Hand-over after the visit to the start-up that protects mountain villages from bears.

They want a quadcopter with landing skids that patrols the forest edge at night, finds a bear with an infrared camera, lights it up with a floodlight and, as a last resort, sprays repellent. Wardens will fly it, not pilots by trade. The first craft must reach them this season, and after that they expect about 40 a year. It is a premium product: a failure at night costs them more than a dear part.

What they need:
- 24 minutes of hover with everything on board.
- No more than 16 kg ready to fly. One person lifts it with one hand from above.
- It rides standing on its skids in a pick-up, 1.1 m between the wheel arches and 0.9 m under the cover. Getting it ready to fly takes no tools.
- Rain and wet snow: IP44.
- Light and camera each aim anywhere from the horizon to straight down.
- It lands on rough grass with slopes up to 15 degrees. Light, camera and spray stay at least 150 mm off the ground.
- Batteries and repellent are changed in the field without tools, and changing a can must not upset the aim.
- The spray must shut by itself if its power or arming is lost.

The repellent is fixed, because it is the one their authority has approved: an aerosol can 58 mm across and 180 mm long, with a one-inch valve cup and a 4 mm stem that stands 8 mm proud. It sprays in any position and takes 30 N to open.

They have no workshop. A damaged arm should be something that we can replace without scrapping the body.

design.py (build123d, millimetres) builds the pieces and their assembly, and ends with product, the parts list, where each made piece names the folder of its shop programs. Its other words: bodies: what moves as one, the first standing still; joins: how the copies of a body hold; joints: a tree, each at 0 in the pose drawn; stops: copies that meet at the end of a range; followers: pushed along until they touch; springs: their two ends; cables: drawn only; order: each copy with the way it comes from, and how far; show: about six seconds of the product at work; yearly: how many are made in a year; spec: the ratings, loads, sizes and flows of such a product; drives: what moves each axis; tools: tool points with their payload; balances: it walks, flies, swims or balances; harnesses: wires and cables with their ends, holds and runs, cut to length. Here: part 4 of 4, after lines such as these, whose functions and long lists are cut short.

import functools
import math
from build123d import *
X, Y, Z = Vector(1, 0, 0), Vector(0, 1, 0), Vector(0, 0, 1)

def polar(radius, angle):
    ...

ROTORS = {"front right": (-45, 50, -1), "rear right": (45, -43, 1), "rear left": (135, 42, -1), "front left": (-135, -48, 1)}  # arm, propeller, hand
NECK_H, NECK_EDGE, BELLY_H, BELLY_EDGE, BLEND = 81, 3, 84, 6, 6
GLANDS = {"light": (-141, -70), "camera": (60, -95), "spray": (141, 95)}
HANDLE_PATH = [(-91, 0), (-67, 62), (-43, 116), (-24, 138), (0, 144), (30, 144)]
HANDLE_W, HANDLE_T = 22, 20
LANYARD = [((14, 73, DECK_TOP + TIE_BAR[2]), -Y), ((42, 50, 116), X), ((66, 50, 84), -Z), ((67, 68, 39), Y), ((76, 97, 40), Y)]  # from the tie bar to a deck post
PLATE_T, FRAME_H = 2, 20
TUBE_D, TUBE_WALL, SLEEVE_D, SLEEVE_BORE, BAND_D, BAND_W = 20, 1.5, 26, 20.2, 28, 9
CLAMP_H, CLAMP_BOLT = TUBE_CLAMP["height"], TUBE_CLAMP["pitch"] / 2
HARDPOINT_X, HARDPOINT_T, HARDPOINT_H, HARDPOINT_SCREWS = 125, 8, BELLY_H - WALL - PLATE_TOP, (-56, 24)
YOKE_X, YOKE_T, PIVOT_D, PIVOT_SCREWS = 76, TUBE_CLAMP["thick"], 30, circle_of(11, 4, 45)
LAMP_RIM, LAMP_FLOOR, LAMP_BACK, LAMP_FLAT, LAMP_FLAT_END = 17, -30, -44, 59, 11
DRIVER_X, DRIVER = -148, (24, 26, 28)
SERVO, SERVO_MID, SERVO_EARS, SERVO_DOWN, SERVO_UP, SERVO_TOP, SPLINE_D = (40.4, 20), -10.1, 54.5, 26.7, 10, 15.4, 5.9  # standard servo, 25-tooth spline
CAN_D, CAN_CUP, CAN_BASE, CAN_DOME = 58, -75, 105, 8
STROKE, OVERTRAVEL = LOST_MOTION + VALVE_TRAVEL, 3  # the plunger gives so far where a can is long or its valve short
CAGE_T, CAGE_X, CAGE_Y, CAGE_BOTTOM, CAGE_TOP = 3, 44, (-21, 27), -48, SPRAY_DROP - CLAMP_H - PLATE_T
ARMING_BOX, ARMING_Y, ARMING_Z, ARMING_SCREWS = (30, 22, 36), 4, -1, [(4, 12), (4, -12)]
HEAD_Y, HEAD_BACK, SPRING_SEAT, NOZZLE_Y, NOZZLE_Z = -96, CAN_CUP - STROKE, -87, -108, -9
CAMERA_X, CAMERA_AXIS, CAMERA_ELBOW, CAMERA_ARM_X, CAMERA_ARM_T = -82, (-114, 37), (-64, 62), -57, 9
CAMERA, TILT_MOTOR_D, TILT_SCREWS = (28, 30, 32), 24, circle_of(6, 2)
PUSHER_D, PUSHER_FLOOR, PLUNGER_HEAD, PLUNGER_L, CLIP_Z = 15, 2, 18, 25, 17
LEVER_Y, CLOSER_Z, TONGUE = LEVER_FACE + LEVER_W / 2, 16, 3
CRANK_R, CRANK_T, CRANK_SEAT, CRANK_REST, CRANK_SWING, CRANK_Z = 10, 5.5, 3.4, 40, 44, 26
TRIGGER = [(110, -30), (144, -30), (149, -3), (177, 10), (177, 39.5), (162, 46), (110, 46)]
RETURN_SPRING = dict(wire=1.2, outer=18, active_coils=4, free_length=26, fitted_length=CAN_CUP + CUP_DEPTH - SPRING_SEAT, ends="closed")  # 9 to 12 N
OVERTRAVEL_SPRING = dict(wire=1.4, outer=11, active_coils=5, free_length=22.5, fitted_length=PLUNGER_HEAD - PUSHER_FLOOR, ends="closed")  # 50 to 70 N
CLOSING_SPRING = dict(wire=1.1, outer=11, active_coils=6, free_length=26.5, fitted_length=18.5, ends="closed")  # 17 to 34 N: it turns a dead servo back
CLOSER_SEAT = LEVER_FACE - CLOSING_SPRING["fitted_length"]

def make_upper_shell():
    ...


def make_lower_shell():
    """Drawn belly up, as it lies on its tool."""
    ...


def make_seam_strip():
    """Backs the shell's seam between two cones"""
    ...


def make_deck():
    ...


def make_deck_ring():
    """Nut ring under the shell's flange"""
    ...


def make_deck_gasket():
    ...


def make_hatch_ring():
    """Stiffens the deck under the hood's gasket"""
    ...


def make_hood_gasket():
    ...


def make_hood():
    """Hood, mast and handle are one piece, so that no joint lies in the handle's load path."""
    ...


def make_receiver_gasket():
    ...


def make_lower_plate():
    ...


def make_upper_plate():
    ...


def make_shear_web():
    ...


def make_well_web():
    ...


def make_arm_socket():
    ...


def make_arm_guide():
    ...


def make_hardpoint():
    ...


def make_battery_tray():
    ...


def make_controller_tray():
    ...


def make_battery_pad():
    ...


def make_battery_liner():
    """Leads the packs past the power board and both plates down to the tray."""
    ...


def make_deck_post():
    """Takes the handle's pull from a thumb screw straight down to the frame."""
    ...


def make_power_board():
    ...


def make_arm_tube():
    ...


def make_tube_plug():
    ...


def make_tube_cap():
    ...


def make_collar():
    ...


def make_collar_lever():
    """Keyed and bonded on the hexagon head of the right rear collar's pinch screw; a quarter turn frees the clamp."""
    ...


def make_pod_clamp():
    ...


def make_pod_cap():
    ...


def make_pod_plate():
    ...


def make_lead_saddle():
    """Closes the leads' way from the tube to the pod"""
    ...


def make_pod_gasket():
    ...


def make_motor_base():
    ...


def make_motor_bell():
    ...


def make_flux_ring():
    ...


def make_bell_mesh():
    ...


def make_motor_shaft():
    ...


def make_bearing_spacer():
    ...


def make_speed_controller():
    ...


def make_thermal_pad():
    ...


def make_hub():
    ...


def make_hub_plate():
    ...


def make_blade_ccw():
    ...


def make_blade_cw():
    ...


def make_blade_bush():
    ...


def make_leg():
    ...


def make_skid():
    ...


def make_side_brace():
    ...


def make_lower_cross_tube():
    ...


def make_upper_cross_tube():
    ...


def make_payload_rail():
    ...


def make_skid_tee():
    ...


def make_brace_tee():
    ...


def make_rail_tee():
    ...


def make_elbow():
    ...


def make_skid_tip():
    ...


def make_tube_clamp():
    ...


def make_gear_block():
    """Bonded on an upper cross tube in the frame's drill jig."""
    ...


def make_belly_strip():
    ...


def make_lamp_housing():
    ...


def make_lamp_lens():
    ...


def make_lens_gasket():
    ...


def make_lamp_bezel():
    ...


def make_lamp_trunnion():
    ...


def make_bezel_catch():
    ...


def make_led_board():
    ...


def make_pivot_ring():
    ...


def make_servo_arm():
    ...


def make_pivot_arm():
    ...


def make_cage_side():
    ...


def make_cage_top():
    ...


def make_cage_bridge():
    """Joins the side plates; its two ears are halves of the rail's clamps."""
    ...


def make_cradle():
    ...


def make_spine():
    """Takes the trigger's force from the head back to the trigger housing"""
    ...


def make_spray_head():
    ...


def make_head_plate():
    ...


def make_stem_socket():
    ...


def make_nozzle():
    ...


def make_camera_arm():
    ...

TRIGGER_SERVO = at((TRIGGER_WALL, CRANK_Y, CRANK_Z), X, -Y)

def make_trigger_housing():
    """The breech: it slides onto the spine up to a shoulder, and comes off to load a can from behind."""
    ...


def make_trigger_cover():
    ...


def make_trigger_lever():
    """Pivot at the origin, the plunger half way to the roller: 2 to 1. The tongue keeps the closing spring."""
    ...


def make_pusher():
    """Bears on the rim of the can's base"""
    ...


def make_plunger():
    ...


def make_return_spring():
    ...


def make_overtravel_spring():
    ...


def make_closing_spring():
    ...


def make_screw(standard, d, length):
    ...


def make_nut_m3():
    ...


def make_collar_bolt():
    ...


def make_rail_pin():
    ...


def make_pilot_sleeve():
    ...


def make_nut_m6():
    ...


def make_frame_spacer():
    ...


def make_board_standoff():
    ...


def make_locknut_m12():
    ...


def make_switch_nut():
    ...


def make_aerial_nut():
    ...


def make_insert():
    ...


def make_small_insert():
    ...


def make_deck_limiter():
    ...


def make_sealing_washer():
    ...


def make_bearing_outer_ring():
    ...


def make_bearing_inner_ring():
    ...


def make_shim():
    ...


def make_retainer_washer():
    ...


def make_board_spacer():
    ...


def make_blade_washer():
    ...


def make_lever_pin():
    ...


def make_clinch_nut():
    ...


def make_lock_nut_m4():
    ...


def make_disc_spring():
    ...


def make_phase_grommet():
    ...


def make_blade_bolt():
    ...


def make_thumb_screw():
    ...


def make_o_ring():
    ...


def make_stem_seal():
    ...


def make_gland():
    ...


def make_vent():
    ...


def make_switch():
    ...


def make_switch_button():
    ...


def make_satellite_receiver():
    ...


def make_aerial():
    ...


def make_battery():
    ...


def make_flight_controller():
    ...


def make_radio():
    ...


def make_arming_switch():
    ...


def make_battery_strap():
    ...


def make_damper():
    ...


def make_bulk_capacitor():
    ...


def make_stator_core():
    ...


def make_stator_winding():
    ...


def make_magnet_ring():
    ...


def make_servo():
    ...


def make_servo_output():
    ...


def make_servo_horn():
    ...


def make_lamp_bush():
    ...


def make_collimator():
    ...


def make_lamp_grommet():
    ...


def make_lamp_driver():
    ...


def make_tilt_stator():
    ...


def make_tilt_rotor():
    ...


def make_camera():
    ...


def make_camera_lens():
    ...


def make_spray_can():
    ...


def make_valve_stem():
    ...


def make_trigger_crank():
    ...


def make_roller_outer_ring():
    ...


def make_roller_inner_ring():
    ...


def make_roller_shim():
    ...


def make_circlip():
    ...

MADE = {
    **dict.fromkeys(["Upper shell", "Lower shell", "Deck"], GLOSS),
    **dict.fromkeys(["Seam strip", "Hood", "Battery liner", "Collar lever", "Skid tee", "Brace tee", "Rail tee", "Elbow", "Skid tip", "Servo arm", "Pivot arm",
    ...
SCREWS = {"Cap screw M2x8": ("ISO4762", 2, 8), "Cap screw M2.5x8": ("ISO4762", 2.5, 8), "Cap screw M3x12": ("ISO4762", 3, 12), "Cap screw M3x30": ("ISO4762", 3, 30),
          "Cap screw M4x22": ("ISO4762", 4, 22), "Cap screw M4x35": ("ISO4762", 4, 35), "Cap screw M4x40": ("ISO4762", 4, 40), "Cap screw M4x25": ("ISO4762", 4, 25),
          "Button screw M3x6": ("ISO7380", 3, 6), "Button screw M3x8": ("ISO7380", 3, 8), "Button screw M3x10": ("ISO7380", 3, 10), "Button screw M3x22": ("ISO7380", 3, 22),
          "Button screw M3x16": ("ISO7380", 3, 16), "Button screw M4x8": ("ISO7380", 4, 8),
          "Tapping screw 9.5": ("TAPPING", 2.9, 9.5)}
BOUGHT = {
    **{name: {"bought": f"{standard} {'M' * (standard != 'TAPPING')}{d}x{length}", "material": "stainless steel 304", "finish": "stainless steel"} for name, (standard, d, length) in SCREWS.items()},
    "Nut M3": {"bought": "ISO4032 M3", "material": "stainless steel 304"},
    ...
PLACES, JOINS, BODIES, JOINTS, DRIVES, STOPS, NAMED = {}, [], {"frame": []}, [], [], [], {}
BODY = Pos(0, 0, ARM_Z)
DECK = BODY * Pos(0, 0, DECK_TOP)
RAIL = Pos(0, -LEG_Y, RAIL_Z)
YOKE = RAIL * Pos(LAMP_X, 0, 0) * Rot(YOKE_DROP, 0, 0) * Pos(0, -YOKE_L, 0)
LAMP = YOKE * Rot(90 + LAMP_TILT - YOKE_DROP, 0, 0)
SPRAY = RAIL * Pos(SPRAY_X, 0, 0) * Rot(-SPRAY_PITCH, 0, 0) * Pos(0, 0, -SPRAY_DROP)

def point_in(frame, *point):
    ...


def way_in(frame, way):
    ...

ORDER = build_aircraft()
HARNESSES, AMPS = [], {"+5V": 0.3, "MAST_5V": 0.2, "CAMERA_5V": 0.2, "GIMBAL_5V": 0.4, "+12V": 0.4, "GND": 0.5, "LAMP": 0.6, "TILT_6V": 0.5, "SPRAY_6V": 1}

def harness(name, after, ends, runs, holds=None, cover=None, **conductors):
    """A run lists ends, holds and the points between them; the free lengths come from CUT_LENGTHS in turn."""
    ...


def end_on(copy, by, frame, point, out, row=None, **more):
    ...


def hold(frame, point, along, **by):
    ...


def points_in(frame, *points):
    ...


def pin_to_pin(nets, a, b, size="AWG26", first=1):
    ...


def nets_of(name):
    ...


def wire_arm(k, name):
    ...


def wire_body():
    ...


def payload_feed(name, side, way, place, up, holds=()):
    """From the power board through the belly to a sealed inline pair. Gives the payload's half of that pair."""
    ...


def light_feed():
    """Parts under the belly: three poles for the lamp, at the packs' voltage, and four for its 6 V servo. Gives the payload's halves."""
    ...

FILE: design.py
def wire_payload():
    beside_rail, driver, nets = TUBE_D / 2 + 2.3, RAIL * Pos(DRIVER_X, 0, CLAMP_H), nets_of("light")
    lamp_plug, tilt_plug = light_feed()
    harness("Light loom", NAMED["bolted"], {"pair": lamp_plug, "driver": end_on("Lamp driver-1", "lead", driver, (0, DRIVER[1] / 2, 20), Y, Z, pitch=1.3)},
            [["pair", "driver"]], cover="sleeve", wires=pin_to_pin(nets[:3], "pair", "driver", "AWG26 silicone"))
    harness("Light tilt loom", NAMED["bolted"], {"pair": tilt_plug, "servo": end_on("Servo-1", "lead", YOKE, (5 - YOKE_X - SERVO_DOWN, SERVO[0] / 2 - SERVO_MID, 0), Y, Z, pitch=1.3)},
            [["pair", *points_in(RAIL, (-190, 20, 44), (-202, -18, 22)), "servo"]], cover="sleeve", wires=pin_to_pin(nets[3:], "pair", "servo", "AWG26 silicone"))
    harness("Lamp lead", "Lamp driver-1", {"driver": end_on("Lamp driver-1", "lead", driver, (DRIVER[0] / 2, 0, 4), X, Y, pitch=1.5), "board": {"board": "LED board-1", "ref": "J1", "out": way_in(LAMP, -Z), "after": "LED board-1"}},
            [["driver", "first tie", point_in(RAIL, -20, 21, 11), "tie", *points_in(RAIL, (46, 14, -16), (24, 14, -42), (-20, 10, -44), (-70, -4, -26)), "grommet", "board"]],
            {"first tie": hold(RAIL, (-76, *polar(beside_rail, 40)), X, tie=NAMED["rail"]),
             "tie": hold(RAIL, (28, *polar(beside_rail, 25)), X, tie=NAMED["rail"]), "grommet": hold(LAMP, (0, 0, LAMP_BACK), Z, by="Lamp grommet-1")},
            cables=[{"kind": "2x0.25 robot cable", "d": 3.4, "from": "driver", "to": "board", "cores": [["LED", "1", "1", "red", 2], ["GND", "2", "2", "black", 2]]}])
    nets, eye = nets_of("camera"), SPRAY * Pos(0, *CAMERA_AXIS)
    up_arm = (Vector(0, *CAMERA_ELBOW) - Vector(0, *CAMERA_AXIS)).normalized()
    pair = payload_feed("camera", (1, -50), [*points_in(BODY, (114, -34, 56), (134, -42, 20)), "edge", point_in(BODY, 100, -72, -48), "gland"], [*GLANDS["camera"], 363], Z)
    harness("Camera loom", NAMED["bolted"],
            {"pair": pair, "camera": end_on("Camera-1", "lead", eye, (CAMERA_X, CAMERA[1] / 2, 0), Y, X, pitch=1.2),
             "motor": end_on("Tilt stator-1", "lead", eye, up_arm * TILT_MOTOR_D / 2 + X * (CAMERA_ARM_X - 2.2), up_arm, up_arm.cross(X), pitch=1.2)},
            [["pair", *points_in(RAIL, (72, 44, -16), (90, 28, -4)), "tie", point_in(RAIL, 56, -8, -22), "fork", point_in(eye, CAMERA_X, 30, 6), "camera"], ["fork", "motor"]],
            {"tie": hold(RAIL, (72, beside_rail, 0), -X, tie=NAMED["rail"]),
             "fork": hold(eye, up_arm * 44 + X * (CAMERA_ARM_X - 2.2), -up_arm, tie="Camera arm-1")}, "sleeve",
            wires=[*pin_to_pin(nets[:3], "pair", "camera", "AWG26 silicone"), *pin_to_pin(nets[3:], "pair", "motor", "AWG26 silicone", 4)])
    box_x = CAGE_X + CAGE_T + ARMING_BOX[0] / 2
    way = [*points_in(BODY, (112, 26, 52), (134, 36, 20)), "edge", "gland", point_in(BODY, 138, 66, -132), "tie", *points_in(BODY, (126, -16, -126), (122, 6, -140), (120, 56, -134))]
    tie = hold(BODY, (HARDPOINT_X + 6, 12, -BELLY_H - 2 * CLAMP_H - PLATE_T - 2.3), -Y, tie=NAMED["strips"][0])
    # The loom is slack on both sides of the breech, which hangs aside on it while a can is changed
    harness("Spray loom", NAMED["bolted"],
            {"pair": payload_feed("spray", (1, 50), way, [120, 38, 324], Vector(0, 2, 3).normalized(), {"tie": tie}),
             "arming": end_on("Arming switch-1", "lead", SPRAY, (box_x, ARMING_Y + ARMING_BOX[1] / 2, ARMING_Z), Y, X, pitch=1.5),
             "servo": end_on("Servo-2", "lead", SPRAY * TRIGGER_SERVO, (SERVO_MID - SERVO[0] / 2, 0, 5 - SERVO_DOWN), -X, Y, pitch=1.5)},
            [["pair", "fork", *points_in(SPRAY, (4, 112, 62), (34, 84, 92), (-6, 56, 80)), "tape", point_in(SPRAY, box_x - 4, 44, 16), "arming"], ["fork", *points_in(SPRAY, (-38, 148, 52), (-42, 186, 40)), "servo"]],
            {"fork": hold(SPRAY, (-14, 140, TRIGGER[-1][1] + 2.3), -Y, by="tape", on="Trigger housing-1"),
             "tape": hold(SPRAY, (24, CAGE_Y[1] + 2.3, 62), X, by="tape", on="Cage bridge-1")}, "sleeve",
            wires=[["SPRAY_6V", "pair.1", "arming.1", "AWG24 silicone red", 1], ["ARMED_OUT", "pair.4", "arming.2", "AWG24 silicone yellow", 0.02],
                   ["ARMED_6V", "arming.3", "servo.1", "AWG24 silicone orange", 1], ["GND", "pair.2", "servo.2", "AWG24 silicone black", 1],
                   ["TRIGGER_OUT", "pair.3", "servo.3", "AWG24 silicone white", 0.02], ["GND", "servo.2", "arming.4", "AWG24 silicone black", 0.02]])


for index, rotor_name in enumerate(ROTORS):
    wire_arm(index, rotor_name)
wire_body()
wire_payload()


def copies(piece, shape):
    return [place * shape for place in PLACES[piece]]


if __name__ == "__main__":
    assembly = Compound(children=[
        *copies("Side brace", make_side_brace()),  # Side brace
        *copies("Brace tee", make_brace_tee()),  # Brace tee
        *copies("Nut M3", make_nut_m3()),  # Nut M3
        *copies("Cap screw M3x12", make_screw(*SCREWS["Cap screw M3x12"])),  # Cap screw M3x12
        *copies("Leg", make_leg()),  # Leg
        *copies("Skid tee", make_skid_tee()),  # Skid tee
        *copies("Rail tee", make_rail_tee()),  # Rail tee
        *copies("Elbow", make_elbow()),  # Elbow
        *copies("Skid", make_skid()),  # Skid
        *copies("Skid tip", make_skid_tip()),  # Skid tip
        *copies("Upper cross tube", make_upper_cross_tube()),  # Upper cross tube
        *copies("Payload rail", make_payload_rail()),  # Payload rail
        *copies("Lower cross tube", make_lower_cross_tube()),  # Lower cross tube
        *copies("Gear block", make_gear_block()),  # Gear block
        *copies("Pilot sleeve", make_pilot_sleeve()),  # Pilot sleeve
        *copies("Rail pin", make_rail_pin()),  # Rail pin
        *copies("Lamp housing", make_lamp_housing()),  # Lamp housing
        *copies("Lamp grommet", make_lamp_grommet()),  # Lamp grommet
        *copies("LED board", make_led_board()),  # LED board
        *copies("Button screw M3x6", make_screw(*SCREWS["Button screw M3x6"])),  # Button screw M3x6
        *copies("Collimator", make_collimator()),  # Collimator
        *copies("Lamp trunnion", make_lamp_trunnion()),  # Lamp trunnion
        *copies("Nut M6", make_nut_m6()),  # Nut M6
        *copies("Servo horn", make_servo_horn()),  # Servo horn
        *copies("Lens gasket", make_lens_gasket()),  # Lens gasket
        *copies("Lamp bezel", make_lamp_bezel()),  # Lamp bezel
        *copies("Lamp lens", make_lamp_lens()),  # Lamp lens
        *copies("Bezel catch", make_bezel_catch()),  # Bezel catch
        *copies("Servo arm", make_servo_arm()),  # Servo arm
        *copies("Insert", make_insert()),  # Insert
        *copies("Pivot arm", make_pivot_arm()),  # Pivot arm
        *copies("Lamp bush", make_lamp_bush()),  # Lamp bush
        *copies("Pivot ring", make_pivot_ring()),  # Pivot ring
        *copies("Tapping screw 9.5", make_screw(*SCREWS["Tapping screw 9.5"])),  # Tapping screw 9.5
        *copies("Servo", make_servo()),  # Servo
        *copies("Servo output", make_servo_output()),  # Servo output
        *copies("Tube clamp", make_tube_clamp()),  # Tube clamp
        *copies("Cap screw M4x22", make_screw(*SCREWS["Cap screw M4x22"])),  # Cap screw M4x22
        *copies("Lamp driver", make_lamp_driver()),  # Lamp driver
        *copies("Cap screw M4x35", make_screw(*SCREWS["Cap screw M4x35"])),  # Cap screw M4x35
        *copies("Cradle", make_cradle()),  # Cradle
        *copies("Spine", make_spine()),  # Spine
        *copies("Cage side", make_cage_side()),  # Cage side
        *copies("Arming switch", make_arming_switch()),  # Arming switch
        *copies("Button screw M3x8", make_screw(*SCREWS["Button screw M3x8"])),  # Button screw M3x8
        *copies("Cage bridge", make_cage_bridge()),  # Cage bridge
        *copies("Button screw M3x10", make_screw(*SCREWS["Button screw M3x10"])),  # Button screw M3x10
        *copies("Cage top", make_cage_top()),  # Cage top
        *copies("Spray head", make_spray_head()),  # Spray head
        *copies("Nozzle", make_nozzle()),  # Nozzle
        *copies("Stem socket", make_stem_socket()),  # Stem socket
        *copies("Stem seal", make_stem_seal()),  # Stem seal
        *copies("Small insert", make_small_insert()),  # Small insert
        *copies("Head plate", make_head_plate()),  # Head plate
        *copies("Camera arm", make_camera_arm()),  # Camera arm
        *copies("Tilt stator", make_tilt_stator()),  # Tilt stator
        *copies("Tilt rotor", make_tilt_rotor()),  # Tilt rotor
        *copies("Cap screw M2x8", make_screw(*SCREWS["Cap screw M2x8"])),  # Cap screw M2x8
        *copies("Camera", make_camera()),  # Camera
        *copies("Camera lens", make_camera_lens()),  # Camera lens
        *copies("Cap screw M4x25", make_screw(*SCREWS["Cap screw M4x25"])),  # Cap screw M4x25
        *copies("Lock nut M4", make_lock_nut_m4()),  # Lock nut M4
        *copies("Button screw M3x16", make_screw(*SCREWS["Button screw M3x16"])),  # Button screw M3x16
        *copies("Return spring", make_return_spring()),  # Return spring
        *copies("Spray can", make_spray_can()),  # Spray can
        *copies("Valve stem", make_valve_stem()),  # Valve stem
        *copies("Trigger housing", make_trigger_housing()),  # Trigger housing
        *copies("Trigger crank", make_trigger_crank()),  # Trigger crank
        *copies("Pusher", make_pusher()),  # Pusher
        *copies("Overtravel spring", make_overtravel_spring()),  # Overtravel spring
        *copies("Plunger", make_plunger()),  # Plunger
        *copies("Circlip", make_circlip()),  # Circlip
        *copies("Closing spring", make_closing_spring()),  # Closing spring
        *copies("Trigger lever", make_trigger_lever()),  # Trigger lever
        *copies("Lever pin", make_lever_pin()),  # Lever pin
        *copies("Roller shim", make_roller_shim()),  # Roller shim
        *copies("Roller outer ring", make_roller_outer_ring()),  # Roller outer ring
        *copies("Roller inner ring", make_roller_inner_ring()),  # Roller inner ring
        *copies("Trigger cover", make_trigger_cover()),  # Trigger cover
        *copies("Thumb screw", make_thumb_screw()),  # Thumb screw
        *copies("Lower shell", make_lower_shell()),  # Lower shell
        *copies("Gland", make_gland()),  # Gland
        *copies("Locknut M12", make_locknut_m12()),  # Locknut M12
        *copies("Seam strip", make_seam_strip()),  # Seam strip
        *copies("Lower plate", make_lower_plate()),  # Lower plate
        *copies("Hardpoint", make_hardpoint()),  # Hardpoint
        *copies("Frame spacer", make_frame_spacer()),  # Frame spacer
        *copies("Battery tray", make_battery_tray()),  # Battery tray
        *copies("Battery pad", make_battery_pad()),  # Battery pad
        *copies("Arm socket", make_arm_socket()),  # Arm socket
        *copies("Arm guide", make_arm_guide()),  # Arm guide
        *copies("Shear web", make_shear_web()),  # Shear web
        *copies("Well web", make_well_web()),  # Well web
        *copies("Upper plate", make_upper_plate()),  # Upper plate
        *copies("Board standoff", make_board_standoff()),  # Board standoff
        *copies("Damper", make_damper()),  # Damper
        *copies("Deck post", make_deck_post()),  # Deck post
        *copies("Button screw M4x8", make_screw(*SCREWS["Button screw M4x8"])),  # Button screw M4x8
        *copies("Power board", make_power_board()),  # Power board
        *copies("Battery liner", make_battery_liner()),  # Battery liner
        *copies("Radio", make_radio()),  # Radio
        *copies("Controller tray", make_controller_tray()),  # Controller tray
        *copies("Flight controller", make_flight_controller()),  # Flight controller
        *copies("Belly strip", make_belly_strip()),  # Belly strip
        *copies("Cap screw M4x40", make_screw(*SCREWS["Cap screw M4x40"])),  # Cap screw M4x40
        *copies("Upper shell", make_upper_shell()),  # Upper shell
        *copies("Deck ring", make_deck_ring()),  # Deck ring
        *copies("Deck gasket", make_deck_gasket()),  # Deck gasket
        *copies("Collar", make_collar()),  # Collar
        *copies("O ring", make_o_ring()),  # O ring
        *copies("Motor base", make_motor_base()),  # Motor base
        *copies("Bearing outer ring", make_bearing_outer_ring()),  # Bearing outer ring
        *copies("Bearing inner ring", make_bearing_inner_ring()),  # Bearing inner ring
        *copies("Bearing spacer", make_bearing_spacer()),  # Bearing spacer
        *copies("Phase grommet", make_phase_grommet()),  # Phase grommet
        *copies("Stator core", make_stator_core()),  # Stator core
        *copies("Stator winding", make_stator_winding()),  # Stator winding
        *copies("Shim", make_shim()),  # Shim
        *copies("Motor bell", make_motor_bell()),  # Motor bell
        *copies("Motor shaft", make_motor_shaft()),  # Motor shaft
        *copies("Bell mesh", make_bell_mesh()),  # Bell mesh
        *copies("Flux ring", make_flux_ring()),  # Flux ring
        *copies("Magnet ring", make_magnet_ring()),  # Magnet ring
        *copies("Retainer washer", make_retainer_washer()),  # Retainer washer
        *copies("Thermal pad", make_thermal_pad()),  # Thermal pad
        *copies("Board spacer", make_board_spacer()),  # Board spacer
        *copies("Speed controller", make_speed_controller()),  # Speed controller
        *copies("Cap screw M2.5x8", make_screw(*SCREWS["Cap screw M2.5x8"])),  # Cap screw M2.5x8
        *copies("Bulk capacitor", make_bulk_capacitor()),  # Bulk capacitor
        *copies("Pod plate", make_pod_plate()),  # Pod plate
        *copies("Clinch nut", make_clinch_nut()),  # Clinch nut
        *copies("Pod clamp", make_pod_clamp()),  # Pod clamp
        *copies("Arm tube", make_arm_tube()),  # Arm tube
        *copies("Tube plug", make_tube_plug()),  # Tube plug
        *copies("Tube cap", make_tube_cap()),  # Tube cap
        *copies("Lead saddle", make_lead_saddle()),  # Lead saddle
        *copies("Pod gasket", make_pod_gasket()),  # Pod gasket
        *copies("Pod cap", make_pod_cap()),  # Pod cap
        *copies("Cap screw M3x30", make_screw(*SCREWS["Cap screw M3x30"])),  # Cap screw M3x30
        *copies("Collar bolt", make_collar_bolt()),  # Collar bolt
        *copies("Collar lever", make_collar_lever()),  # Collar lever
        *copies("Deck limiter", make_deck_limiter()),  # Deck limiter
        *copies("Deck", make_deck()),  # Deck
        *copies("Hatch ring", make_hatch_ring()),  # Hatch ring
        *copies("Hood gasket", make_hood_gasket()),  # Hood gasket
        *copies("Switch", make_switch()),  # Switch
        *copies("Switch button", make_switch_button()),  # Switch button
        *copies("Switch nut", make_switch_nut()),  # Switch nut
        *copies("Vent", make_vent()),  # Vent
        *copies("Sealing washer", make_sealing_washer()),  # Sealing washer
        *copies("Battery", make_battery()),  # Battery
        *copies("Battery strap", make_battery_strap()),  # Battery strap
        *copies("Hood", make_hood()),  # Hood
        *copies("Receiver gasket", make_receiver_gasket()),  # Receiver gasket
        *copies("Satellite receiver", make_satellite_receiver()),  # Satellite receiver
        *copies("Aerial", make_aerial()),  # Aerial
        *copies("Aerial nut", make_aerial_nut()),  # Aerial nut
        *copies("Hub", make_hub()),  # Hub
        *copies("Blade washer", make_blade_washer()),  # Blade washer
        *copies("Blade CW", make_blade_cw()),  # Blade CW
        *copies("Blade bush", make_blade_bush()),  # Blade bush
        *copies("Disc spring", make_disc_spring()),  # Disc spring
        *copies("Hub plate", make_hub_plate()),  # Hub plate
        *copies("Blade bolt", make_blade_bolt()),  # Blade bolt
        *copies("Button screw M3x22", make_screw(*SCREWS["Button screw M3x22"])),  # Button screw M3x22
        *copies("Blade CCW", make_blade_ccw()),  # Blade CCW
    ])


def spin(turns):
    return {f"{name} rotor": hand * 360 * turns for name, (_, _, hand) in ROTORS.items()}


product = {
    "name": "Bear-deterrent quadcopter",
    "yearly": 40,
    "pieces": {**{name: {"folder": name.lower().replace(" ", "_"), **entry} for name, entry in MADE.items()}, **BOUGHT},
    "bodies": BODIES,
    "joins": JOINS,
    "joints": JOINTS,
    "stops": STOPS,
    "drives": DRIVES,
    "followers": [{"joint": joint, "between": pair, "toward": -1} for joint, pair in (
        ("trigger lever", ["Trigger lever-1", "Roller outer ring-1"]), ("pusher", ["Plunger-1", "Trigger lever-1"]),
        ("can", ["Spray can-1", "Pusher-1"]), ("valve", ["Valve stem-1", "Spray head-1"]))],
    "springs": [{"copy": copy, "from": [first, point_in(SPRAY, 0, start, z)], "to": [second, point_in(SPRAY, 0, start + size["fitted_length"], z)]} for copy, size, first, second, start, z in (
        ("Return spring-1", RETURN_SPRING, "frame", "can", SPRING_SEAT, 0), ("Closing spring-1", CLOSING_SPRING, "frame", "trigger lever", CLOSER_SEAT, CLOSER_Z),
        ("Overtravel spring-1", OVERTRAVEL_SPRING, "pusher", "overtravel", CAN_BASE + PUSHER_FLOOR, 0))],
    "harnesses": HARNESSES,
    "cables": [{"d": 1.5, "finish": "black plastic", "through": [["frame", point_in(BODY, *point), list(way)] for point, way in LANYARD]}],  # the hood's lanyard, a cord
    "order": ORDER,
    "balances": True,
    "tools": [{"on": "Nozzle-1", "at": point_in(SPRAY, 0, NOZZLE_Y - 4, NOZZLE_Z), "payload_kg": 0}],
    "show": [{"move": spin(2), "seconds": 1.5, "steady": True},
             {"move": {**spin(4), "camera tilt": 60, "light tilt": 45}, "seconds": 1.5, "steady": True},
             {"move": {**spin(6), "spray trigger": CRANK_SWING}, "light": True, "seconds": 1.5, "steady": True},
             {"move": {**spin(8), "spray trigger": 0, "camera tilt": 0, "light tilt": 0}, "seconds": 1.5, "steady": True}],
    "spec": {
        "grams": 12500,
        "volts": 44.4, "watts": 1350, "run_hours": 0.4, "ip": 44,
        "loads": [*[{"on": f"Hub-{k + 1}", "newtons": 74, "way": [0, 0, 1]} for k in range(len(ROTORS))],
                  {"on": "Hood-1", "at": point_in(DECK, 0, -10, HANDLE_PATH[-1][1] - HANDLE_T / 2), "newtons": 140, "way": [0, 0, 1]}],
        "flows": [{"of": "repellent", "bar": 6, "in": point_in(SPRAY, 0, SPRING_SEAT - 2, 0), "out": point_in(SPRAY, 0, NOZZLE_Y - 3, NOZZLE_Z), "bore": 1.5}],
        "work": [{"drive": "spray trigger", "by": "motor", "out": "can", "travel": STROKE, "newtons": 30, "rated": 660}],
    },
}
